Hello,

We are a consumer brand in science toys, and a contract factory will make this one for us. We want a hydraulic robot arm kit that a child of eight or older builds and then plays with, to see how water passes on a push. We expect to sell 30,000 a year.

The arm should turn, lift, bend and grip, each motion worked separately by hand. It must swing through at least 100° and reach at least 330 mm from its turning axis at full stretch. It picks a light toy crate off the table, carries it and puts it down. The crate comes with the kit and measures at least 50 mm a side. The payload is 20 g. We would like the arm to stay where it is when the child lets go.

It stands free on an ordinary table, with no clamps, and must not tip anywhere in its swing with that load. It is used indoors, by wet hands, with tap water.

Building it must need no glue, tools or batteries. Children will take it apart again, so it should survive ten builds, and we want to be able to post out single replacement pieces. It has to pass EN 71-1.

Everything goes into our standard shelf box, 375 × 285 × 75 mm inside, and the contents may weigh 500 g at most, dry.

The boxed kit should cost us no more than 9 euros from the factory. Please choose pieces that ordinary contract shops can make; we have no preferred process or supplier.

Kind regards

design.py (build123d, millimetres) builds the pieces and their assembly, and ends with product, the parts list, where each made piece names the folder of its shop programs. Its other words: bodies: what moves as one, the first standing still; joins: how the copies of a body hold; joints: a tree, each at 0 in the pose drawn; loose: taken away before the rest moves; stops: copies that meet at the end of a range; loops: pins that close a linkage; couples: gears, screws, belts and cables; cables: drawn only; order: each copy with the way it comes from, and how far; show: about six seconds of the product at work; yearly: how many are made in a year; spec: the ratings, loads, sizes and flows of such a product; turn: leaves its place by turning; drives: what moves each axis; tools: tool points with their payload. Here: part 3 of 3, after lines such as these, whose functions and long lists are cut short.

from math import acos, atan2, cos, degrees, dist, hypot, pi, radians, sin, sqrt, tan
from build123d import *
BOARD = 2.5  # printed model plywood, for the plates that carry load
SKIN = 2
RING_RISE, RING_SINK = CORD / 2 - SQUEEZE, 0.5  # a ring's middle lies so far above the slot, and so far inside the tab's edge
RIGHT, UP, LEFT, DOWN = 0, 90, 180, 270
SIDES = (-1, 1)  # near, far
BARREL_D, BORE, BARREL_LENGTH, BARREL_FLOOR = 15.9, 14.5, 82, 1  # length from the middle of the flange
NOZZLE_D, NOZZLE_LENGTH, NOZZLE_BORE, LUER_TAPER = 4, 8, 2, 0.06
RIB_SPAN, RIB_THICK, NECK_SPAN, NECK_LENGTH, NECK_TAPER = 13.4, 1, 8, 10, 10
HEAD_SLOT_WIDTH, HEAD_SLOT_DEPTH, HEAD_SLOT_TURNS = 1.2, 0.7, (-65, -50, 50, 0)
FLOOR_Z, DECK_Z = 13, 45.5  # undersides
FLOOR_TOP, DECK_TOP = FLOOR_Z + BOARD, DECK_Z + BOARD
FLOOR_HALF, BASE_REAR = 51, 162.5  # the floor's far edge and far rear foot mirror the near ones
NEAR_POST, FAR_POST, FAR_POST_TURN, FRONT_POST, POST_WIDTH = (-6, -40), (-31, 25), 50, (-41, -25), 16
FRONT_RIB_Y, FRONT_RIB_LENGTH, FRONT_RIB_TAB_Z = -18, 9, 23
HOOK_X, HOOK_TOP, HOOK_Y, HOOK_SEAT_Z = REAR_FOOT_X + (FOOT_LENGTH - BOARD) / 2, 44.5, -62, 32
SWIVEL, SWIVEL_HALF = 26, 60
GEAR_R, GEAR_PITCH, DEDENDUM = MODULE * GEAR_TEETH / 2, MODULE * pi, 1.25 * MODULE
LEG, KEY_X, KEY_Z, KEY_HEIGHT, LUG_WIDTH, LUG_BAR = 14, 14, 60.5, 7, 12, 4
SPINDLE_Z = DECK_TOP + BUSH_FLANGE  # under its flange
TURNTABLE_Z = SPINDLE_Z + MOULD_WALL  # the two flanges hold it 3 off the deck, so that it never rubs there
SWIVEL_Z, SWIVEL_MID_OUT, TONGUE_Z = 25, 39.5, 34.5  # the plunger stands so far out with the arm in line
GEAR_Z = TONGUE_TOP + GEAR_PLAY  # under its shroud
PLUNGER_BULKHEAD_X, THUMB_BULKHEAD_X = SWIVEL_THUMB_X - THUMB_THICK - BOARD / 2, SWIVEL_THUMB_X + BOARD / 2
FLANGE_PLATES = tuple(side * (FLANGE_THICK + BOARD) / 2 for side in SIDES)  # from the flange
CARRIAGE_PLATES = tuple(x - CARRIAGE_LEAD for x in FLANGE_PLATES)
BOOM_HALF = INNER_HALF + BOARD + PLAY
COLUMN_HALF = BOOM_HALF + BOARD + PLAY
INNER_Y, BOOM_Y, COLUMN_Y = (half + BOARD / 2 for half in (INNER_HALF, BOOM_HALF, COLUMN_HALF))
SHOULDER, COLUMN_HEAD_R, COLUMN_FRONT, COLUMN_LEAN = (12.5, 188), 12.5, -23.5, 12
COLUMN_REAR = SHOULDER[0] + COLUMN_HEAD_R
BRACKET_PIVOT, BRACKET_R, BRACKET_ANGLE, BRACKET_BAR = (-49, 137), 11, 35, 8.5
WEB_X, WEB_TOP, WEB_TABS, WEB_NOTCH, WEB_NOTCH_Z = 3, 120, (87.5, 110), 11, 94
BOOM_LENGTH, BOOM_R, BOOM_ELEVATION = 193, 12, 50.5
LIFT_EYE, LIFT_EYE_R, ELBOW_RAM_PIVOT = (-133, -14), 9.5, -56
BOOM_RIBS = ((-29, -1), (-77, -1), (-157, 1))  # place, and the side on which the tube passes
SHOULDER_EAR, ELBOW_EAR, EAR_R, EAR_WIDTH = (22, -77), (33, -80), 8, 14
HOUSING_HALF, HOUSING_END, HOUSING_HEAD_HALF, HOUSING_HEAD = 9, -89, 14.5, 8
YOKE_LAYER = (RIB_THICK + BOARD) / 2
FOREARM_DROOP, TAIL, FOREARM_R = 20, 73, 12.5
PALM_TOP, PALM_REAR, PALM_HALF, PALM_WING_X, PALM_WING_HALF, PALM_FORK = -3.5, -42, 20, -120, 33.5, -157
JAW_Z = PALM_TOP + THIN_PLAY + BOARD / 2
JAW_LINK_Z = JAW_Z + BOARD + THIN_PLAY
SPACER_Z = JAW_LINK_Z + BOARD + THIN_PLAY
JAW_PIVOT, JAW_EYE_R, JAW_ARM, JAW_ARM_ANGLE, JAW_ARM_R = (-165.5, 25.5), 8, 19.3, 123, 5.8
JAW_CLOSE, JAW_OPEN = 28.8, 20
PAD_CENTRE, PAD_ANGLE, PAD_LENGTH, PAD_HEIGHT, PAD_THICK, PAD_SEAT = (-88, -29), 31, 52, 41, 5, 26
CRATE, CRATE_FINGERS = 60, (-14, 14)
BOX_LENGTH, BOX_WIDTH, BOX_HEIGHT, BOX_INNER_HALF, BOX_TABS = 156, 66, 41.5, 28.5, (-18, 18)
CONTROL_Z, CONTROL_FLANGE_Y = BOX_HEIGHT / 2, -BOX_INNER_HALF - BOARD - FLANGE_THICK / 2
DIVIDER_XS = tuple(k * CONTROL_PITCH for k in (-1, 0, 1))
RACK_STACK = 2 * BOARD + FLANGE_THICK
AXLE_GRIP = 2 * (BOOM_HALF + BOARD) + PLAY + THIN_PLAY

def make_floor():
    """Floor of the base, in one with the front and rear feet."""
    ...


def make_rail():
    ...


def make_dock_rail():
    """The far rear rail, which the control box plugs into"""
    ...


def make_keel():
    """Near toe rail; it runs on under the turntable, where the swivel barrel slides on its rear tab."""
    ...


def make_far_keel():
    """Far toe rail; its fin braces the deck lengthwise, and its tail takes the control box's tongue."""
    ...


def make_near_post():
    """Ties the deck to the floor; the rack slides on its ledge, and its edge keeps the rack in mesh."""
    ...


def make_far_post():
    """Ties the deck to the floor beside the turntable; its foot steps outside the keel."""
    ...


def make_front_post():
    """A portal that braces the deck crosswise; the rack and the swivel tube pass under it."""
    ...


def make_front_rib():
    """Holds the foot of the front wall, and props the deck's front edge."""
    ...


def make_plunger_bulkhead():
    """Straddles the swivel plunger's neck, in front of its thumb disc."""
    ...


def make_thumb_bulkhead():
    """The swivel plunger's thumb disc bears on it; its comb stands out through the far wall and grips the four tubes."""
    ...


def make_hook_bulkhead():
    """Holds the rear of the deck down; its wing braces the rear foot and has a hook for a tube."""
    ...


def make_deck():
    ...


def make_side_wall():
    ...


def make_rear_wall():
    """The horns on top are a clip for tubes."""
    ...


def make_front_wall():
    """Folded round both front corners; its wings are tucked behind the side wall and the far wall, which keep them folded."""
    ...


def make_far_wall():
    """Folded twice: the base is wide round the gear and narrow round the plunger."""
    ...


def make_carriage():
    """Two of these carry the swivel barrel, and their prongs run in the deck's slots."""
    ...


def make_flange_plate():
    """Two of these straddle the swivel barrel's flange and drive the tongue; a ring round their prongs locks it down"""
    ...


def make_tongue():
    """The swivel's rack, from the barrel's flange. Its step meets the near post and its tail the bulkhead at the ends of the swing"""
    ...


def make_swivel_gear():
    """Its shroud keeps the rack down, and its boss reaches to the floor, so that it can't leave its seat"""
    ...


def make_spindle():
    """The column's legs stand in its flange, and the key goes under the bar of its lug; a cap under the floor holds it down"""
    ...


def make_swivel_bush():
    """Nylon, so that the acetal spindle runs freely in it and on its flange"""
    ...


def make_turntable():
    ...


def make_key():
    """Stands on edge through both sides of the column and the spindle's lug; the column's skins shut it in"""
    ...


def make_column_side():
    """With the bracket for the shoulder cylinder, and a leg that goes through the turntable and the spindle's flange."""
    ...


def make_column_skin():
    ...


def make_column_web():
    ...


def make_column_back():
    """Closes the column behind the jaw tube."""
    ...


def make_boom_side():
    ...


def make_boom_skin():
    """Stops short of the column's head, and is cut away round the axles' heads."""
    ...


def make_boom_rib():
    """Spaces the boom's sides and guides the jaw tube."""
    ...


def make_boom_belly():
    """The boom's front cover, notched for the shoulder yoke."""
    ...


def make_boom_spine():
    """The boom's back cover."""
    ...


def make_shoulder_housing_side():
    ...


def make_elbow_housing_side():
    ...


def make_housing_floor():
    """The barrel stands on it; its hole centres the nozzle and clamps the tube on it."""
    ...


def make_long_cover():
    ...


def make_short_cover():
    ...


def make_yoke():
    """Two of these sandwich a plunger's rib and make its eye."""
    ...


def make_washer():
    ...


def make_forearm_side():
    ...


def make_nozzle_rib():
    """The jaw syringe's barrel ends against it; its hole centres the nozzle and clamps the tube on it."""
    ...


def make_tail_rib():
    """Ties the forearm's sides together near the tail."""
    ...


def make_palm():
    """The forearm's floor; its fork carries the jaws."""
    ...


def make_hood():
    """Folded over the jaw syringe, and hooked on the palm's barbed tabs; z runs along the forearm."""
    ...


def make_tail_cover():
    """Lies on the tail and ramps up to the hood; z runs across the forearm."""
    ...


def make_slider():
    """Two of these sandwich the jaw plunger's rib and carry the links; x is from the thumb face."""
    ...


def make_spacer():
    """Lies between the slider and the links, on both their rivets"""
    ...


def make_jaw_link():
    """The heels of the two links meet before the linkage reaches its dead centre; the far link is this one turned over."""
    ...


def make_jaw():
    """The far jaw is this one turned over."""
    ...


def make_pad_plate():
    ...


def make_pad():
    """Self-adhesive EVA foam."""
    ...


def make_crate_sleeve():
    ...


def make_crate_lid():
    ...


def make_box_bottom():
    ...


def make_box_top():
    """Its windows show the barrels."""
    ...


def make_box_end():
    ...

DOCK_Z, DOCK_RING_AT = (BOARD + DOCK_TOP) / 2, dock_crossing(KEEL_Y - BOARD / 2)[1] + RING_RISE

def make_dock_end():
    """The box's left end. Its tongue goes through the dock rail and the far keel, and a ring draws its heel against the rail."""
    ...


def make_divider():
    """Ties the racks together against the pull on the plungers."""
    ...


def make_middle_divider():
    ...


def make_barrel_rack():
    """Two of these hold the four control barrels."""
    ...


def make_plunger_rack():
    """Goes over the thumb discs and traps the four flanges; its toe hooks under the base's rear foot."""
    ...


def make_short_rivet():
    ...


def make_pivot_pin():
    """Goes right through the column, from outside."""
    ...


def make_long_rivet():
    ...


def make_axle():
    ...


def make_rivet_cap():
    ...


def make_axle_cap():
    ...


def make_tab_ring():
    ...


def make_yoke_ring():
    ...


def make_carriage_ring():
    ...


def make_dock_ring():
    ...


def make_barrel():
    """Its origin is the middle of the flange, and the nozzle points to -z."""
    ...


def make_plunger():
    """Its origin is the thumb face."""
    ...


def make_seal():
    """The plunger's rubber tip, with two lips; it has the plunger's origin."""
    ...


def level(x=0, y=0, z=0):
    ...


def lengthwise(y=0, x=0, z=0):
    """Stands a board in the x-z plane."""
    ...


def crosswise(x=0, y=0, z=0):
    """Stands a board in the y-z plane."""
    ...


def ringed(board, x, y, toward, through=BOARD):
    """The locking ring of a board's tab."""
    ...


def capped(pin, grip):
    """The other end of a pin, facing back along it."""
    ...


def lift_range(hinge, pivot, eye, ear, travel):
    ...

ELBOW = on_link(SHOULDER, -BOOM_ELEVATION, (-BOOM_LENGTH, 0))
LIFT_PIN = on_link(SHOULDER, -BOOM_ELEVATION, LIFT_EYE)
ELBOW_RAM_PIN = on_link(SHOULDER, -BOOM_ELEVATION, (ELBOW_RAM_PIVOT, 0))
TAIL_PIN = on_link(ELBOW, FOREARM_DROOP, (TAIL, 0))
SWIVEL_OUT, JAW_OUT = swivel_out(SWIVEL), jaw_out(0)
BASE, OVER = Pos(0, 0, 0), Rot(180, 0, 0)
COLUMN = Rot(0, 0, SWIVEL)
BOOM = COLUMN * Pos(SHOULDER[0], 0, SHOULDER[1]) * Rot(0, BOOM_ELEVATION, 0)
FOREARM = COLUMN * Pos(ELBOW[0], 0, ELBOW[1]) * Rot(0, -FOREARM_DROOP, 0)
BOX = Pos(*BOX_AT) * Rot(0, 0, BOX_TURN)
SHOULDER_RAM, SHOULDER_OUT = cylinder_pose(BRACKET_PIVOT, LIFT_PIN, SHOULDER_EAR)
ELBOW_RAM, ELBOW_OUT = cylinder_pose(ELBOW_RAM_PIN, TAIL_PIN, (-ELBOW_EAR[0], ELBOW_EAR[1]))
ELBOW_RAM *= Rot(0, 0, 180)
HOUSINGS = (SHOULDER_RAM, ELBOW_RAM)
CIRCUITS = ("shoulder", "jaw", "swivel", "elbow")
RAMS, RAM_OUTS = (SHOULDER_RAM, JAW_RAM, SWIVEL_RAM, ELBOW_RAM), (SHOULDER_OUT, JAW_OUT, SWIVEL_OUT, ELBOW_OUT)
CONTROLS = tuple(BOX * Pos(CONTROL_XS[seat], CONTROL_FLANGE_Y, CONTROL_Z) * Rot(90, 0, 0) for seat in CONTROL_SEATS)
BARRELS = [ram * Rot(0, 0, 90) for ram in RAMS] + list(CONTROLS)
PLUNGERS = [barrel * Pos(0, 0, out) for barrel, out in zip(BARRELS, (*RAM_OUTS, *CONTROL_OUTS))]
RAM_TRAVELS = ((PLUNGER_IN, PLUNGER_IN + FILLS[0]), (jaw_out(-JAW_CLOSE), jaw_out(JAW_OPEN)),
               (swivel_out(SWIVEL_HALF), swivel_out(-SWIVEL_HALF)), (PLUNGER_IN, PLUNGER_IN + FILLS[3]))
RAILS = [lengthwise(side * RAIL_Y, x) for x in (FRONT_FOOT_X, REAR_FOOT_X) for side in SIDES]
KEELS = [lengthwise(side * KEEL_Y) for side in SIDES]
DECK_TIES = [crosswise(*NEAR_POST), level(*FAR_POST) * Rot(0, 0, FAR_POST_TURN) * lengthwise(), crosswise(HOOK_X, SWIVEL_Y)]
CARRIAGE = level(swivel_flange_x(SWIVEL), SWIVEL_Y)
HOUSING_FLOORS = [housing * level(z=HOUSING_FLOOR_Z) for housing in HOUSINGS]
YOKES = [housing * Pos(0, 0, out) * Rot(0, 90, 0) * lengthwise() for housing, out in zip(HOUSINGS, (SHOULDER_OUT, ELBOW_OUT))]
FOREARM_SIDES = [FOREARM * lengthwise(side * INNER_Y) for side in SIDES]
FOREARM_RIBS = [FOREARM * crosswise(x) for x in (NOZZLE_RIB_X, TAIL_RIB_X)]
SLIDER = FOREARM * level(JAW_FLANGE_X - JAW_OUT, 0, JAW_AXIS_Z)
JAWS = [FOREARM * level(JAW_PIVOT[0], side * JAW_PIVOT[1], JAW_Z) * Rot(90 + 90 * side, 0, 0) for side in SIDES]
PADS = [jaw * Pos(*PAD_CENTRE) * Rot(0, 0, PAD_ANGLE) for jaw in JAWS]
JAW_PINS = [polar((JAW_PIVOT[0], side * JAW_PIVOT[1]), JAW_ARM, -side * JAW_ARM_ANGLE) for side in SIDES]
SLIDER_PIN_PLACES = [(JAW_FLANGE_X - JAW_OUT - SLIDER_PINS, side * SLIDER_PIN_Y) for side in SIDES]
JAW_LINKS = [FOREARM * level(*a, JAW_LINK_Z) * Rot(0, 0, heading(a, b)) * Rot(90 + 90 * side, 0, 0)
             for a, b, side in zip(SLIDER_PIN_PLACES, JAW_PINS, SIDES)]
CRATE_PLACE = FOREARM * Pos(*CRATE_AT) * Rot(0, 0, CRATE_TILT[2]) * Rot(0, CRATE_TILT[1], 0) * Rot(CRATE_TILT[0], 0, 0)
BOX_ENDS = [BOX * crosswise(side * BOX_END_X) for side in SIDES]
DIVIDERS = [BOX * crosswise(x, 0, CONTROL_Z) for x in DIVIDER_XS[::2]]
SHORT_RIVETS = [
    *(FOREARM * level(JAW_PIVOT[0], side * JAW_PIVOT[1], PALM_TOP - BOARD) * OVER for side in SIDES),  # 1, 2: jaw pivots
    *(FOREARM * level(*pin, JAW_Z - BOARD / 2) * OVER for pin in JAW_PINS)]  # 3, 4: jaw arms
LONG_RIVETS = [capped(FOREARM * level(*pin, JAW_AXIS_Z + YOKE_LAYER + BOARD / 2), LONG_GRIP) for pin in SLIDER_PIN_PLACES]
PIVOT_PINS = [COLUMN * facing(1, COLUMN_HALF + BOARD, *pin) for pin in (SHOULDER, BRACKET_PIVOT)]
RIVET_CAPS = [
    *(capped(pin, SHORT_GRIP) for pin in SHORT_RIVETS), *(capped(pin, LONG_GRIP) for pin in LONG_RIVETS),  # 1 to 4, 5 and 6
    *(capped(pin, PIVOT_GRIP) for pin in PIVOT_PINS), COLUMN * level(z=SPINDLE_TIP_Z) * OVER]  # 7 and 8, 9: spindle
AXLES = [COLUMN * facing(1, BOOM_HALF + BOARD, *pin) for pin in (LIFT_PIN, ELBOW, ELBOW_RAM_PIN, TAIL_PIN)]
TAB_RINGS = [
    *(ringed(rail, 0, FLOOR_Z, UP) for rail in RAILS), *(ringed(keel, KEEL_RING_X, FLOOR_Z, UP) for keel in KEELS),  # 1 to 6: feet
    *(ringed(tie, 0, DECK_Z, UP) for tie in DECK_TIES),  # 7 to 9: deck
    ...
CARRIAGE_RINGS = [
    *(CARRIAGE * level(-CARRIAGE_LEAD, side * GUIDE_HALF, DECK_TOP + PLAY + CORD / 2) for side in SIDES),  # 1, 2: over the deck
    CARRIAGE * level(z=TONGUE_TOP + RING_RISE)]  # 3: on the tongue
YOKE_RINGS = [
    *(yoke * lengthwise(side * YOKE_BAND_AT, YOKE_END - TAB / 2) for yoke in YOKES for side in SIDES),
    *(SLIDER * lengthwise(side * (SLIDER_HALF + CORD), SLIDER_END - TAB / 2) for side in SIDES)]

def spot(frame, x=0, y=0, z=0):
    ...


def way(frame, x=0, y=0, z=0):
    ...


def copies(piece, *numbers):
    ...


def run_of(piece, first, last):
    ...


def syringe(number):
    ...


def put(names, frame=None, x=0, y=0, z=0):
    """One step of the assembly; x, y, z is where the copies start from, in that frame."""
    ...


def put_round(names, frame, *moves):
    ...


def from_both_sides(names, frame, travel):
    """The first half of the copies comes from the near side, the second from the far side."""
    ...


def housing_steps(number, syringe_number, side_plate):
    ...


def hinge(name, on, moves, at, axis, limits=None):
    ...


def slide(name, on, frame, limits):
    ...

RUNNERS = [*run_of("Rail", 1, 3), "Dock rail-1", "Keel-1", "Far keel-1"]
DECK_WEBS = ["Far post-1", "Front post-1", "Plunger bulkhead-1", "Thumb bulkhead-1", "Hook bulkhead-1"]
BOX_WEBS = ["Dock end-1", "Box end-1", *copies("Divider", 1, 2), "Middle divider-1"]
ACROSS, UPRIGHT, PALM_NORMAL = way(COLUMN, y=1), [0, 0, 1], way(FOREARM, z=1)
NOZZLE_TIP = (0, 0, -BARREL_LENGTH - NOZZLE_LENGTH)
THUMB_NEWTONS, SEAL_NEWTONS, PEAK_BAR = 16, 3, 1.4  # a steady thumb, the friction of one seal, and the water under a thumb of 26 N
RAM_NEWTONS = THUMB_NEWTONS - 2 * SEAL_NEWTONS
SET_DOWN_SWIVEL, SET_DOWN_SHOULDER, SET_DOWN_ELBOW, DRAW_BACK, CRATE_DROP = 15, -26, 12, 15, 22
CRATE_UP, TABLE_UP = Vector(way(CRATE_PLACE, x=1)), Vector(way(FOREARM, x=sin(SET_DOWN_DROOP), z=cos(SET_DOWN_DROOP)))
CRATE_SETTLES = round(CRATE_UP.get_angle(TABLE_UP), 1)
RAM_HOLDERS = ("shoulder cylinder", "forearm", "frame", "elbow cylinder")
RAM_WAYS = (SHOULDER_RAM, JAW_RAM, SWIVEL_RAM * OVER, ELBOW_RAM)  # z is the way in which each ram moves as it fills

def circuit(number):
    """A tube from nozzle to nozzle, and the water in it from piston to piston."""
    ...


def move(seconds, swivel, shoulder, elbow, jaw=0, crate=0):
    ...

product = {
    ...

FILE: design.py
    "joints": [
        hinge("swivel", "frame", "column", [0, 0, DECK_Z + BOARD / 2], UPRIGHT, [-SWIVEL_HALF - SWIVEL, SWIVEL_HALF - SWIVEL]),
        hinge("shoulder", "column", "boom", spot(BOOM), ACROSS, lift_range(SHOULDER, BRACKET_PIVOT, LIFT_PIN, SHOULDER_EAR, RAM_TRAVELS[0])),
        hinge("elbow", "boom", "forearm", spot(FOREARM), way(COLUMN, y=-1), lift_range(ELBOW, ELBOW_RAM_PIN, TAIL_PIN, ELBOW_EAR, RAM_TRAVELS[3])),
        hinge("jaw", "forearm", "near jaw", spot(JAWS[0]), PALM_NORMAL, [-JAW_CLOSE, JAW_OPEN]),
        hinge("far jaw", "forearm", "far jaw", spot(JAWS[1]), way(FOREARM, z=-1)),
        hinge("shoulder cylinder", "column", "shoulder cylinder", spot(COLUMN, BRACKET_PIVOT[0], 0, BRACKET_PIVOT[1]), ACROSS),
        hinge("elbow cylinder", "boom", "elbow cylinder", spot(BOOM, ELBOW_RAM_PIVOT), ACROSS),
        *(slide(f"{name} ram", on, ram, [end - out for end in travel]) for name, on, ram, out, travel in
          zip(CIRCUITS, RAM_HOLDERS, RAM_WAYS, RAM_OUTS, RAM_TRAVELS)),
        *(hinge(f"{name} link", "jaw ram", f"{name} link", spot(FOREARM, *pin, JAW_LINK_Z), PALM_NORMAL)
          for name, pin in zip(("near", "far"), SLIDER_PIN_PLACES)),
        *(slide(f"{name} control", "frame", control, [out - end for end in reversed(travel)])
          for name, control, out, travel in zip(CIRCUITS, CONTROLS, RAM_OUTS, RAM_TRAVELS)),
        # The crate has no joint: the pads' friction holds it, and it drops free when they open
        {"name": "crate", "type": "turn-slide", "on": "forearm", "moves": "crate", "at": spot(CRATE_PLACE), "axis": way(FOREARM, x=-1),
         "about": list(CRATE_UP.cross(TABLE_UP).normalized()), "range": {"slide": [0, 2 * CRATE], "turn": [0, CRATE_SETTLES]}, "loose": True},
    ],
    # Each lift ends where a plunger of its pair is pushed home.
    "stops": [
        *({"joint": "swivel", "at": side * SWIVEL_HALF - SWIVEL, "between": ["Tongue-1", stop]}
          for side, stop in zip(SIDES, ("Near post-1", "Plunger bulkhead-1"))),
        {"joint": "jaw", "at": -JAW_CLOSE, "between": copies("Pad", 1, 2)},
        {"joint": "jaw", "at": JAW_OPEN, "between": copies("Jaw link", 1, 2)},
    ],
    "loops": [
        {"between": ["shoulder ram", "boom"], "at": spot(BOOM, LIFT_EYE[0], 0, LIFT_EYE[1]), "axis": ACROSS},
        {"between": ["elbow ram", "forearm"], "at": spot(FOREARM, TAIL), "axis": ACROSS},
        *({"between": [f"{name} link", f"{name} jaw"], "at": spot(FOREARM, *pin, JAW_LINK_Z), "axis": PALM_NORMAL}
          for name, pin in zip(("near", "far"), JAW_PINS)),
    ],
    "couples": [
        {"follows": "swivel ram", "drive": "swivel", "ratio": -round(radians(GEAR_R), 5), "between": ["Tongue-1", "Swivel gear-1"]},
        *({"follows": f"{name} control", "drive": f"{name} ram", "ratio": -1, "cable": True} for name in CIRCUITS),
    ],
    # A pair's two seals take 6 N. A steady thumb of 16 N thus leaves a ram 10 N, and one of 26 N leaves it 20 N; a pull leaves it 13.5 N
    # at most, since the water then parts. A push raises the boom, a pull raises the forearm and closes the jaws.
    # The shortest levers are 24 (swivel), 65 (shoulder), 60 (elbow) and 18 (both jaws together).
    "drives": [
        {"joint": "swivel", "by": ["Plunger-3", "Barrel-3"], "rated": 0.24, "peak": 0.32, "speed": 60},
        {"joint": "shoulder", "by": ["Barrel-1", "Plunger-1"], "rated": 0.65, "peak": 1.3, "speed": 30},
        {"joint": "elbow", "by": ["Barrel-4", "Plunger-4"], "rated": 0.6, "peak": 0.8, "speed": 30},
        {"joint": "jaw", "by": ["Barrel-2", "Plunger-2"], "rated": 0.18, "peak": 0.24, "speed": 60},
    ],
    # With the control box docked, the base stands with this load at full reach, all through the swing.
    "tools": [{"on": "Palm-1", "at": spot(FOREARM, JAW_PIVOT[0] + PAD_CENTRE[0], 0, JAW_Z), "payload_kg": 0.02}],
    # There is nothing electric. Four closed circuits each hold 7 to 10 mL of water in their barrels, at up to 1.4 bar, joined by PVC tube of 3 x 5:
    # syringe 5 to 1 (shoulder), 6 to 2 (jaws), 7 to 3 (swivel) and 8 to 4 (elbow). Only the friction of a pair's two seals, about 6 N,
    # holds a pose; the loaded arm puts 5 N on the shoulder's ram at full reach, so a thumb stays on that control.
    "cables": [line for number in range(4) for line in circuit(number)],
    # The tubes have no steps: each is pushed dry on its working syringe before the plate that clamps it goes on, and is threaded as the arm
    # grows. Each circuit is filled and bled from its control syringe, away from the boards, and is shut before that syringe goes into the
    # racks. The skins go in ready folded, though the builder folds the hood down over the palm's tabs
    "order": [
        put(RUNNERS),
        put(copies("Floor"), BASE, z=40),
        put(run_of("Tab ring", 1, 6) + copies("Tab ring", 31) + copies("Front rib"), BASE, z=10),
        {"group": "swivel cylinder", "steps": [
            put(syringe(3)), put(copies("Flange plate", 1), BASE, x=-95), *(put(copies("Carriage", n), BASE, x=-80) for n in (2, 1)),
            put_round(copies("Flange plate", 2), BASE, (SWIVEL_OUT - NECK_LENGTH, 0, 0), (0, 0, 25)), put(copies("Tongue"), BASE, z=25),
            put(copies("Carriage ring", 3), BASE, z=10)]},
        {"group": "column", "steps": [
            put(copies("Column web")), *from_both_sides(copies("Column side", 1, 2), COLUMN, 12), put(copies("Turntable"), BASE, z=-10),
            put(copies("Spindle"), BASE, z=-25), put(copies("Key"), COLUMN, y=-45), *from_both_sides(copies("Column skin", 1, 2), COLUMN, 10),
            put(copies("Column back"), COLUMN, x=10)]},
        # The whole swivel drive is built under the deck, in the open, and is locked to it before the deck goes on the floor.
        {"group": "deck", "steps": [
            put(copies("Deck")), put(copies("Swivel bush"), BASE, z=10), put(["@column"], BASE, z=45), put(copies("Swivel gear"), BASE, z=-30),
            put(DECK_WEBS, BASE, z=-10), put(["@swivel cylinder"], BASE, z=-45), put(copies("Near post"), BASE, z=-15),
            put(run_of("Tab ring", 7, 9) + copies("Carriage ring", 1, 2), BASE, z=10)]},
        put(["@deck"], BASE, z=45),
        put(run_of("Tab ring", 10, 12) + copies("Rivet cap", 9), BASE, z=-8),
        put(copies("Front wall"), BASE, x=-25), put(copies("Far wall"), BASE, y=50),
        put_round(copies("Side wall"), BASE, (0, -5, 0), (0, 0, 50)), put(copies("Rear wall"), BASE, x=55),
        {"group": "boom", "steps": [
            put(copies("Boom side", 2)), put(copies("Boom rib", 1, 2, 3), BOOM, y=-12), put(copies("Boom side", 1), BOOM, y=-12),
            *from_both_sides(copies("Boom skin", 1, 2), BOOM, 10), put(copies("Boom belly"), BOOM, z=-10), put(copies("Boom spine"), BOOM, z=10)]},
        put(["@boom"], BOOM, x=-35),
        put(copies("Pivot pin", 1), COLUMN, y=45), put(copies("Rivet cap", 7), COLUMN, y=-12),
        {"group": "shoulder cylinder", "steps": housing_steps(1, 1, "Shoulder housing side")},
        put(["@shoulder cylinder"], COLUMN, x=-45),
        put(copies("Washer", 1, 2), COLUMN, z=30),
        put(copies("Pivot pin", 2), COLUMN, y=45), put(copies("Rivet cap", 8), COLUMN, y=-12),
        put(copies("Axle", 1), COLUMN, y=40), put(copies("Axle cap", 1), COLUMN, y=-12),
        {"group": "slider", "steps": [
            put(syringe(2)), put(copies("Slider", 1), FOREARM, z=-20), put(copies("Slider", 2), FOREARM, z=20),
            *from_both_sides(copies("Yoke ring", 5, 6), FOREARM, 10), put(copies("Spacer"), FOREARM, z=-10),
            put(copies("Jaw link", 1, 2), FOREARM, z=-10), put(copies("Long rivet", 1, 2), FOREARM, z=-15), put(copies("Rivet cap", 5, 6), FOREARM, z=10)]},
        {"group": "forearm", "steps": [
            put(["@slider"]), put(copies("Nozzle rib"), FOREARM, x=15), put(copies("Forearm side", 2), FOREARM, y=15),
            put(copies("Tail rib"), FOREARM, y=-15), put(copies("Forearm side", 1), FOREARM, y=-15),
            *from_both_sides(run_of("Tab ring", 17, 20), FOREARM, 10),
            put(copies("Jaw", 1, 2), FOREARM, z=-20), put(copies("Short rivet", 3, 4), FOREARM, z=-10), put(copies("Rivet cap", 3, 4), FOREARM, z=20),
            put(copies("Palm"), FOREARM, z=-20), put(copies("Tab ring", 21, 22), FOREARM, z=-10),
            put(copies("Short rivet", 1, 2), FOREARM, z=-10), put(copies("Rivet cap", 1, 2), FOREARM, z=20),
            *(put([name], pad, y=10) for n, pad in enumerate(PADS, 1) for name in (f"Pad plate-{n}", f"Tab ring-{n + 31}", f"Pad-{n}")),
            put(copies("Hood"), FOREARM, z=45), put(copies("Tail cover"), FOREARM, z=20)]},
        put(["@forearm"], FOREARM, z=40),
        put(copies("Axle", 2), COLUMN, y=40), put(copies("Axle cap", 2), COLUMN, y=-12),
        {"group": "elbow cylinder", "steps": housing_steps(2, 4, "Elbow housing side")},
        put(["@elbow cylinder"], ELBOW_RAM, x=-50),
        put(copies("Axle", 3), COLUMN, y=40), put(copies("Axle cap", 3), COLUMN, y=-12),
        put(copies("Washer", 4), COLUMN, y=10), put(copies("Axle", 4), COLUMN, y=40),
        put(copies("Washer", 3), COLUMN, y=-10), put(copies("Axle cap", 4), COLUMN, y=-12),
        {"group": "control box", "steps": [
            put(copies("Barrel rack", 2)), put(BOX_WEBS, BOX, y=-15), put(copies("Barrel rack", 1), BOX, y=-65),
            *(put(syringe(n), BOX, y=-105) for n in range(5, 9)), put(copies("Plunger rack"), BOX, y=-65),
            *from_both_sides(run_of("Tab ring", 27, 30), BOX, 10), put(copies("Box bottom"), BOX, z=-10), put(copies("Box top"), BOX, z=12),
            put(run_of("Tab ring", 23, 26), BOX, z=10)]},
        put(["@control box"], BOX, y=70), put(copies("Dock ring"), BOX, y=-10),
        {"group": "crate", "steps": [put(copies("Crate sleeve")), put(copies("Crate lid", 1), CRATE_PLACE, z=-10), put(copies("Crate lid", 2), CRATE_PLACE, z=10)]},
        put(["@crate"], FOREARM, x=-90),
    ],
    "show": [
        move(1.3, -50, 10, -10),
        move(1.4, SET_DOWN_SWIVEL, 10, -10),
        move(1.4, SET_DOWN_SWIVEL, SET_DOWN_SHOULDER, SET_DOWN_ELBOW),
        move(0.5, SET_DOWN_SWIVEL, SET_DOWN_SHOULDER, SET_DOWN_ELBOW, JAW_OPEN),
        move(0.3, SET_DOWN_SWIVEL, SET_DOWN_SHOULDER, SET_DOWN_ELBOW, JAW_OPEN, CRATE_DROP),
        move(1.1, SET_DOWN_SWIVEL, SET_DOWN_SHOULDER + DRAW_BACK, SET_DOWN_ELBOW + DRAW_BACK, JAW_OPEN,
             CRATE_DROP + 2 * BOOM_LENGTH * sin(radians(DRAW_BACK / 2))),
    ],
    "spec": {
        "grams": 425,
        "size": [None, None, 375],
        "loads": [{"in": f"Barrel-{n}", "bar": PEAK_BAR} for n in range(1, 9)],
        # Each flow runs on from the nozzle through a tube to the other barrel of its pair
        "flows": [{"of": "water", "bar": PEAK_BAR, "in": spot(barrel, z=NOZZLE_TIP[2] + 1), "out": spot(barrel, z=2 * BARREL_FLOOR - BARREL_LENGTH),
                   "bore": NOZZLE_BORE} for barrel in BARRELS],
        "work": [{"drive": f"{name} ram", "by": "fluid", "out": name, "travel": travel, "newtons": newton_mm, "rated": RAM_NEWTONS}
                 for name, travel, newton_mm in (("shoulder", 40, 450), ("elbow", 40, 500), ("swivel", 120, 100), ("jaw", 40, 150))],
    },
}

if __name__ == "__main__":
    rail, carriage, flange_plate = make_rail(), make_carriage(), make_flange_plate()
    column_side, column_skin = make_column_side(), make_column_skin()
    boom_side, boom_skin, boom_rib = make_boom_side(), make_boom_skin(), make_boom_rib()
    shoulder_side, elbow_side, housing_floor = make_shoulder_housing_side(), make_elbow_housing_side(), make_housing_floor()
    long_cover, short_cover, yoke, washer = make_long_cover(), make_short_cover(), make_yoke(), make_washer()
    forearm_side, slider, jaw_link, jaw = make_forearm_side(), make_slider(), make_jaw_link(), make_jaw()
    pad_plate, pad, crate_lid = make_pad_plate(), make_pad(), make_crate_lid()
    divider, barrel_rack = make_divider(), make_barrel_rack()
    short_rivet, long_rivet, pivot_pin, rivet_cap = make_short_rivet(), make_long_rivet(), make_pivot_pin(), make_rivet_cap()
    axle, axle_cap = make_axle(), make_axle_cap()
    tab_ring, yoke_ring, carriage_ring = make_tab_ring(), make_yoke_ring(), make_carriage_ring()
    barrel, plunger, seal = make_barrel(), make_plunger(), make_seal()
    assembly = Compound(children=[
        level(z=FLOOR_Z + BOARD / 2) * make_floor(),  # Floor-1
        *[place * rail for place in RAILS[:3]],  # Rail
        RAILS[3] * make_dock_rail(),  # Dock rail-1

        KEELS[0] * make_keel(),  # Keel-1
        KEELS[1] * make_far_keel(),  # Far keel-1
        DECK_TIES[0] * make_near_post(),  # Near post-1
        DECK_TIES[1] * make_far_post(),  # Far post-1
        crosswise(FRONT_POST[0]) * make_front_post(),  # Front post-1
        lengthwise(FRONT_RIB_Y) * make_front_rib(),  # Front rib-1
        crosswise(PLUNGER_BULKHEAD_X) * make_plunger_bulkhead(),  # Plunger bulkhead-1
        crosswise(THUMB_BULKHEAD_X) * make_thumb_bulkhead(),  # Thumb bulkhead-1
        crosswise(HOOK_X) * make_hook_bulkhead(),  # Hook bulkhead-1
        level(z=DECK_Z + BOARD / 2) * make_deck(),  # Deck-1
        lengthwise(-FLOOR_HALF - SKIN / 2) * make_side_wall(),  # Side wall-1
        crosswise(BASE_REAR + SKIN / 2) * make_rear_wall(),  # Rear wall-1
        BASE * make_front_wall(),  # Front wall-1
        BASE * make_far_wall(),  # Far wall-1
        *[CARRIAGE * crosswise(x) * carriage for x in CARRIAGE_PLATES],  # Carriage
        *[CARRIAGE * crosswise(x) * flange_plate for x in FLANGE_PLATES],  # Flange plate
        CARRIAGE * level(z=TONGUE_Z + BOARD / 2) * make_tongue(),  # Tongue-1
        COLUMN * level(z=GEAR_Z) * make_swivel_gear(),  # Swivel gear-1
        level(z=DECK_TOP) * make_swivel_bush(),  # Swivel bush-1
        COLUMN * level(z=SPINDLE_Z) * make_spindle(),  # Spindle-1
        COLUMN * crosswise(KEY_X, 0, KEY_Z) * make_key(),  # Key-1
        COLUMN * level(z=TURNTABLE_Z + BOARD / 2) * make_turntable(),  # Turntable-1
        *[COLUMN * lengthwise(side * COLUMN_Y) * column_side for side in SIDES],  # Column side
        *[COLUMN * lengthwise(side * (COLUMN_HALF + BOARD + SKIN / 2)) * column_skin for side in SIDES],  # Column skin
        COLUMN * crosswise(WEB_X) * make_column_web(),  # Column web-1
        COLUMN * crosswise(COLUMN_REAR + SKIN / 2) * make_column_back(),  # Column back-1
        *[BOOM * lengthwise(side * BOOM_Y) * boom_side for side in SIDES],  # Boom side
        *[BOOM * lengthwise(side * (BOOM_HALF + BOARD + SKIN / 2)) * boom_skin for side in SIDES],  # Boom skin
        *[BOOM * crosswise(x) * Rot(0, 0, 90 - 90 * side) * boom_rib for x, side in BOOM_RIBS],  # Boom rib
        BOOM * level(z=-BOOM_R - SKIN / 2) * make_boom_belly(),  # Boom belly-1
        BOOM * level(z=BOOM_R + SKIN / 2) * make_boom_spine(),  # Boom spine-1
        *[SHOULDER_RAM * lengthwise(side * INNER_Y) * shoulder_side for side in SIDES],  # Shoulder housing side
        *[ELBOW_RAM * lengthwise(side * INNER_Y) * elbow_side for side in SIDES],  # Elbow housing side
        *[place * housing_floor for place in HOUSING_FLOORS],  # Housing floor
        *[housing * crosswise(-HOUSING_HALF - SKIN / 2) * long_cover for housing in HOUSINGS],  # Long cover
        *[housing * crosswise(HOUSING_HALF + SKIN / 2) * short_cover for housing in HOUSINGS],  # Short cover
        *[place * level(z=-side * YOKE_LAYER) * yoke for place in YOKES for side in SIDES],  # Yoke
        *[COLUMN * lengthwise(side * BOOM_Y, *pin) * washer for pin in (BRACKET_PIVOT, TAIL_PIN) for side in SIDES],  # Washer
        *[place * forearm_side for place in FOREARM_SIDES],  # Forearm side
        FOREARM_RIBS[0] * make_nozzle_rib(),  # Nozzle rib-1
        FOREARM_RIBS[1] * make_tail_rib(),  # Tail rib-1
        FOREARM * level(z=PALM_TOP - BOARD / 2) * make_palm(),  # Palm-1
        FOREARM * crosswise() * make_hood(),  # Hood-1
        FOREARM * lengthwise() * make_tail_cover(),  # Tail cover-1
        *[SLIDER * level(z=side * YOKE_LAYER) * slider for side in SIDES],  # Slider
        FOREARM * level(SLIDER_PIN_PLACES[0][0], 0, SPACER_Z) * make_spacer(),  # Spacer-1
        *[place * jaw_link for place in JAW_LINKS],  # Jaw link
        *[place * jaw for place in JAWS],  # Jaw
        *[place * lengthwise(BOARD / 2) * pad_plate for place in PADS],  # Pad plate
        *[place * lengthwise(BOARD + PAD_THICK / 2) * pad for place in PADS],  # Pad
        CRATE_PLACE * make_crate_sleeve(),  # Crate sleeve-1
        *[CRATE_PLACE * level(z=end * (CRATE - SKIN) / 2) * crate_lid for end in SIDES],  # Crate lid
        BOX * level(z=BOARD / 2) * make_box_bottom(),  # Box bottom-1
        BOX * level(z=BOX_HEIGHT - BOARD / 2) * make_box_top(),  # Box top-1
        BOX_ENDS[0] * make_dock_end(),  # Dock end-1
        BOX_ENDS[1] * make_box_end(),  # Box end-1
        *[place * divider for place in DIVIDERS],  # Divider
        BOX * crosswise(DIVIDER_XS[1], 0, CONTROL_Z) * make_middle_divider(),  # Middle divider-1
        *[BOX * lengthwise(side * (BOX_INNER_HALF + BOARD / 2), 0, CONTROL_Z) * barrel_rack for side in SIDES],  # Barrel rack
        BOX * lengthwise(-BOX_INNER_HALF - RACK_STACK + BOARD / 2, 0, CONTROL_Z) * make_plunger_rack(),  # Plunger rack-1
        *[place * short_rivet for place in SHORT_RIVETS],  # Short rivet
        *[place * long_rivet for place in LONG_RIVETS],  # Long rivet
        *[place * pivot_pin for place in PIVOT_PINS],  # Pivot pin
        *[place * rivet_cap for place in RIVET_CAPS],  # Rivet cap
        *[place * axle for place in AXLES],  # Axle
        *[capped(place, AXLE_GRIP) * Rot(0, 0, turn) * axle_cap for place, turn in zip(AXLES, HEAD_SLOT_TURNS)],  # Axle cap
        *[place * tab_ring for place in TAB_RINGS],  # Tab ring
        *[place * yoke_ring for place in YOKE_RINGS],  # Yoke ring
        *[place * carriage_ring for place in CARRIAGE_RINGS],  # Carriage ring
        ringed(BOX_ENDS[0], -DOCK_RING_AT, DOCK_Z, LEFT, -RING_RISE) * make_dock_ring(),  # Dock ring-1
        *[place * barrel for place in BARRELS],  # Barrel
        *[place * plunger for place in PLUNGERS],  # Plunger
        *[place * seal for place in PLUNGERS],  # Seal
    ])
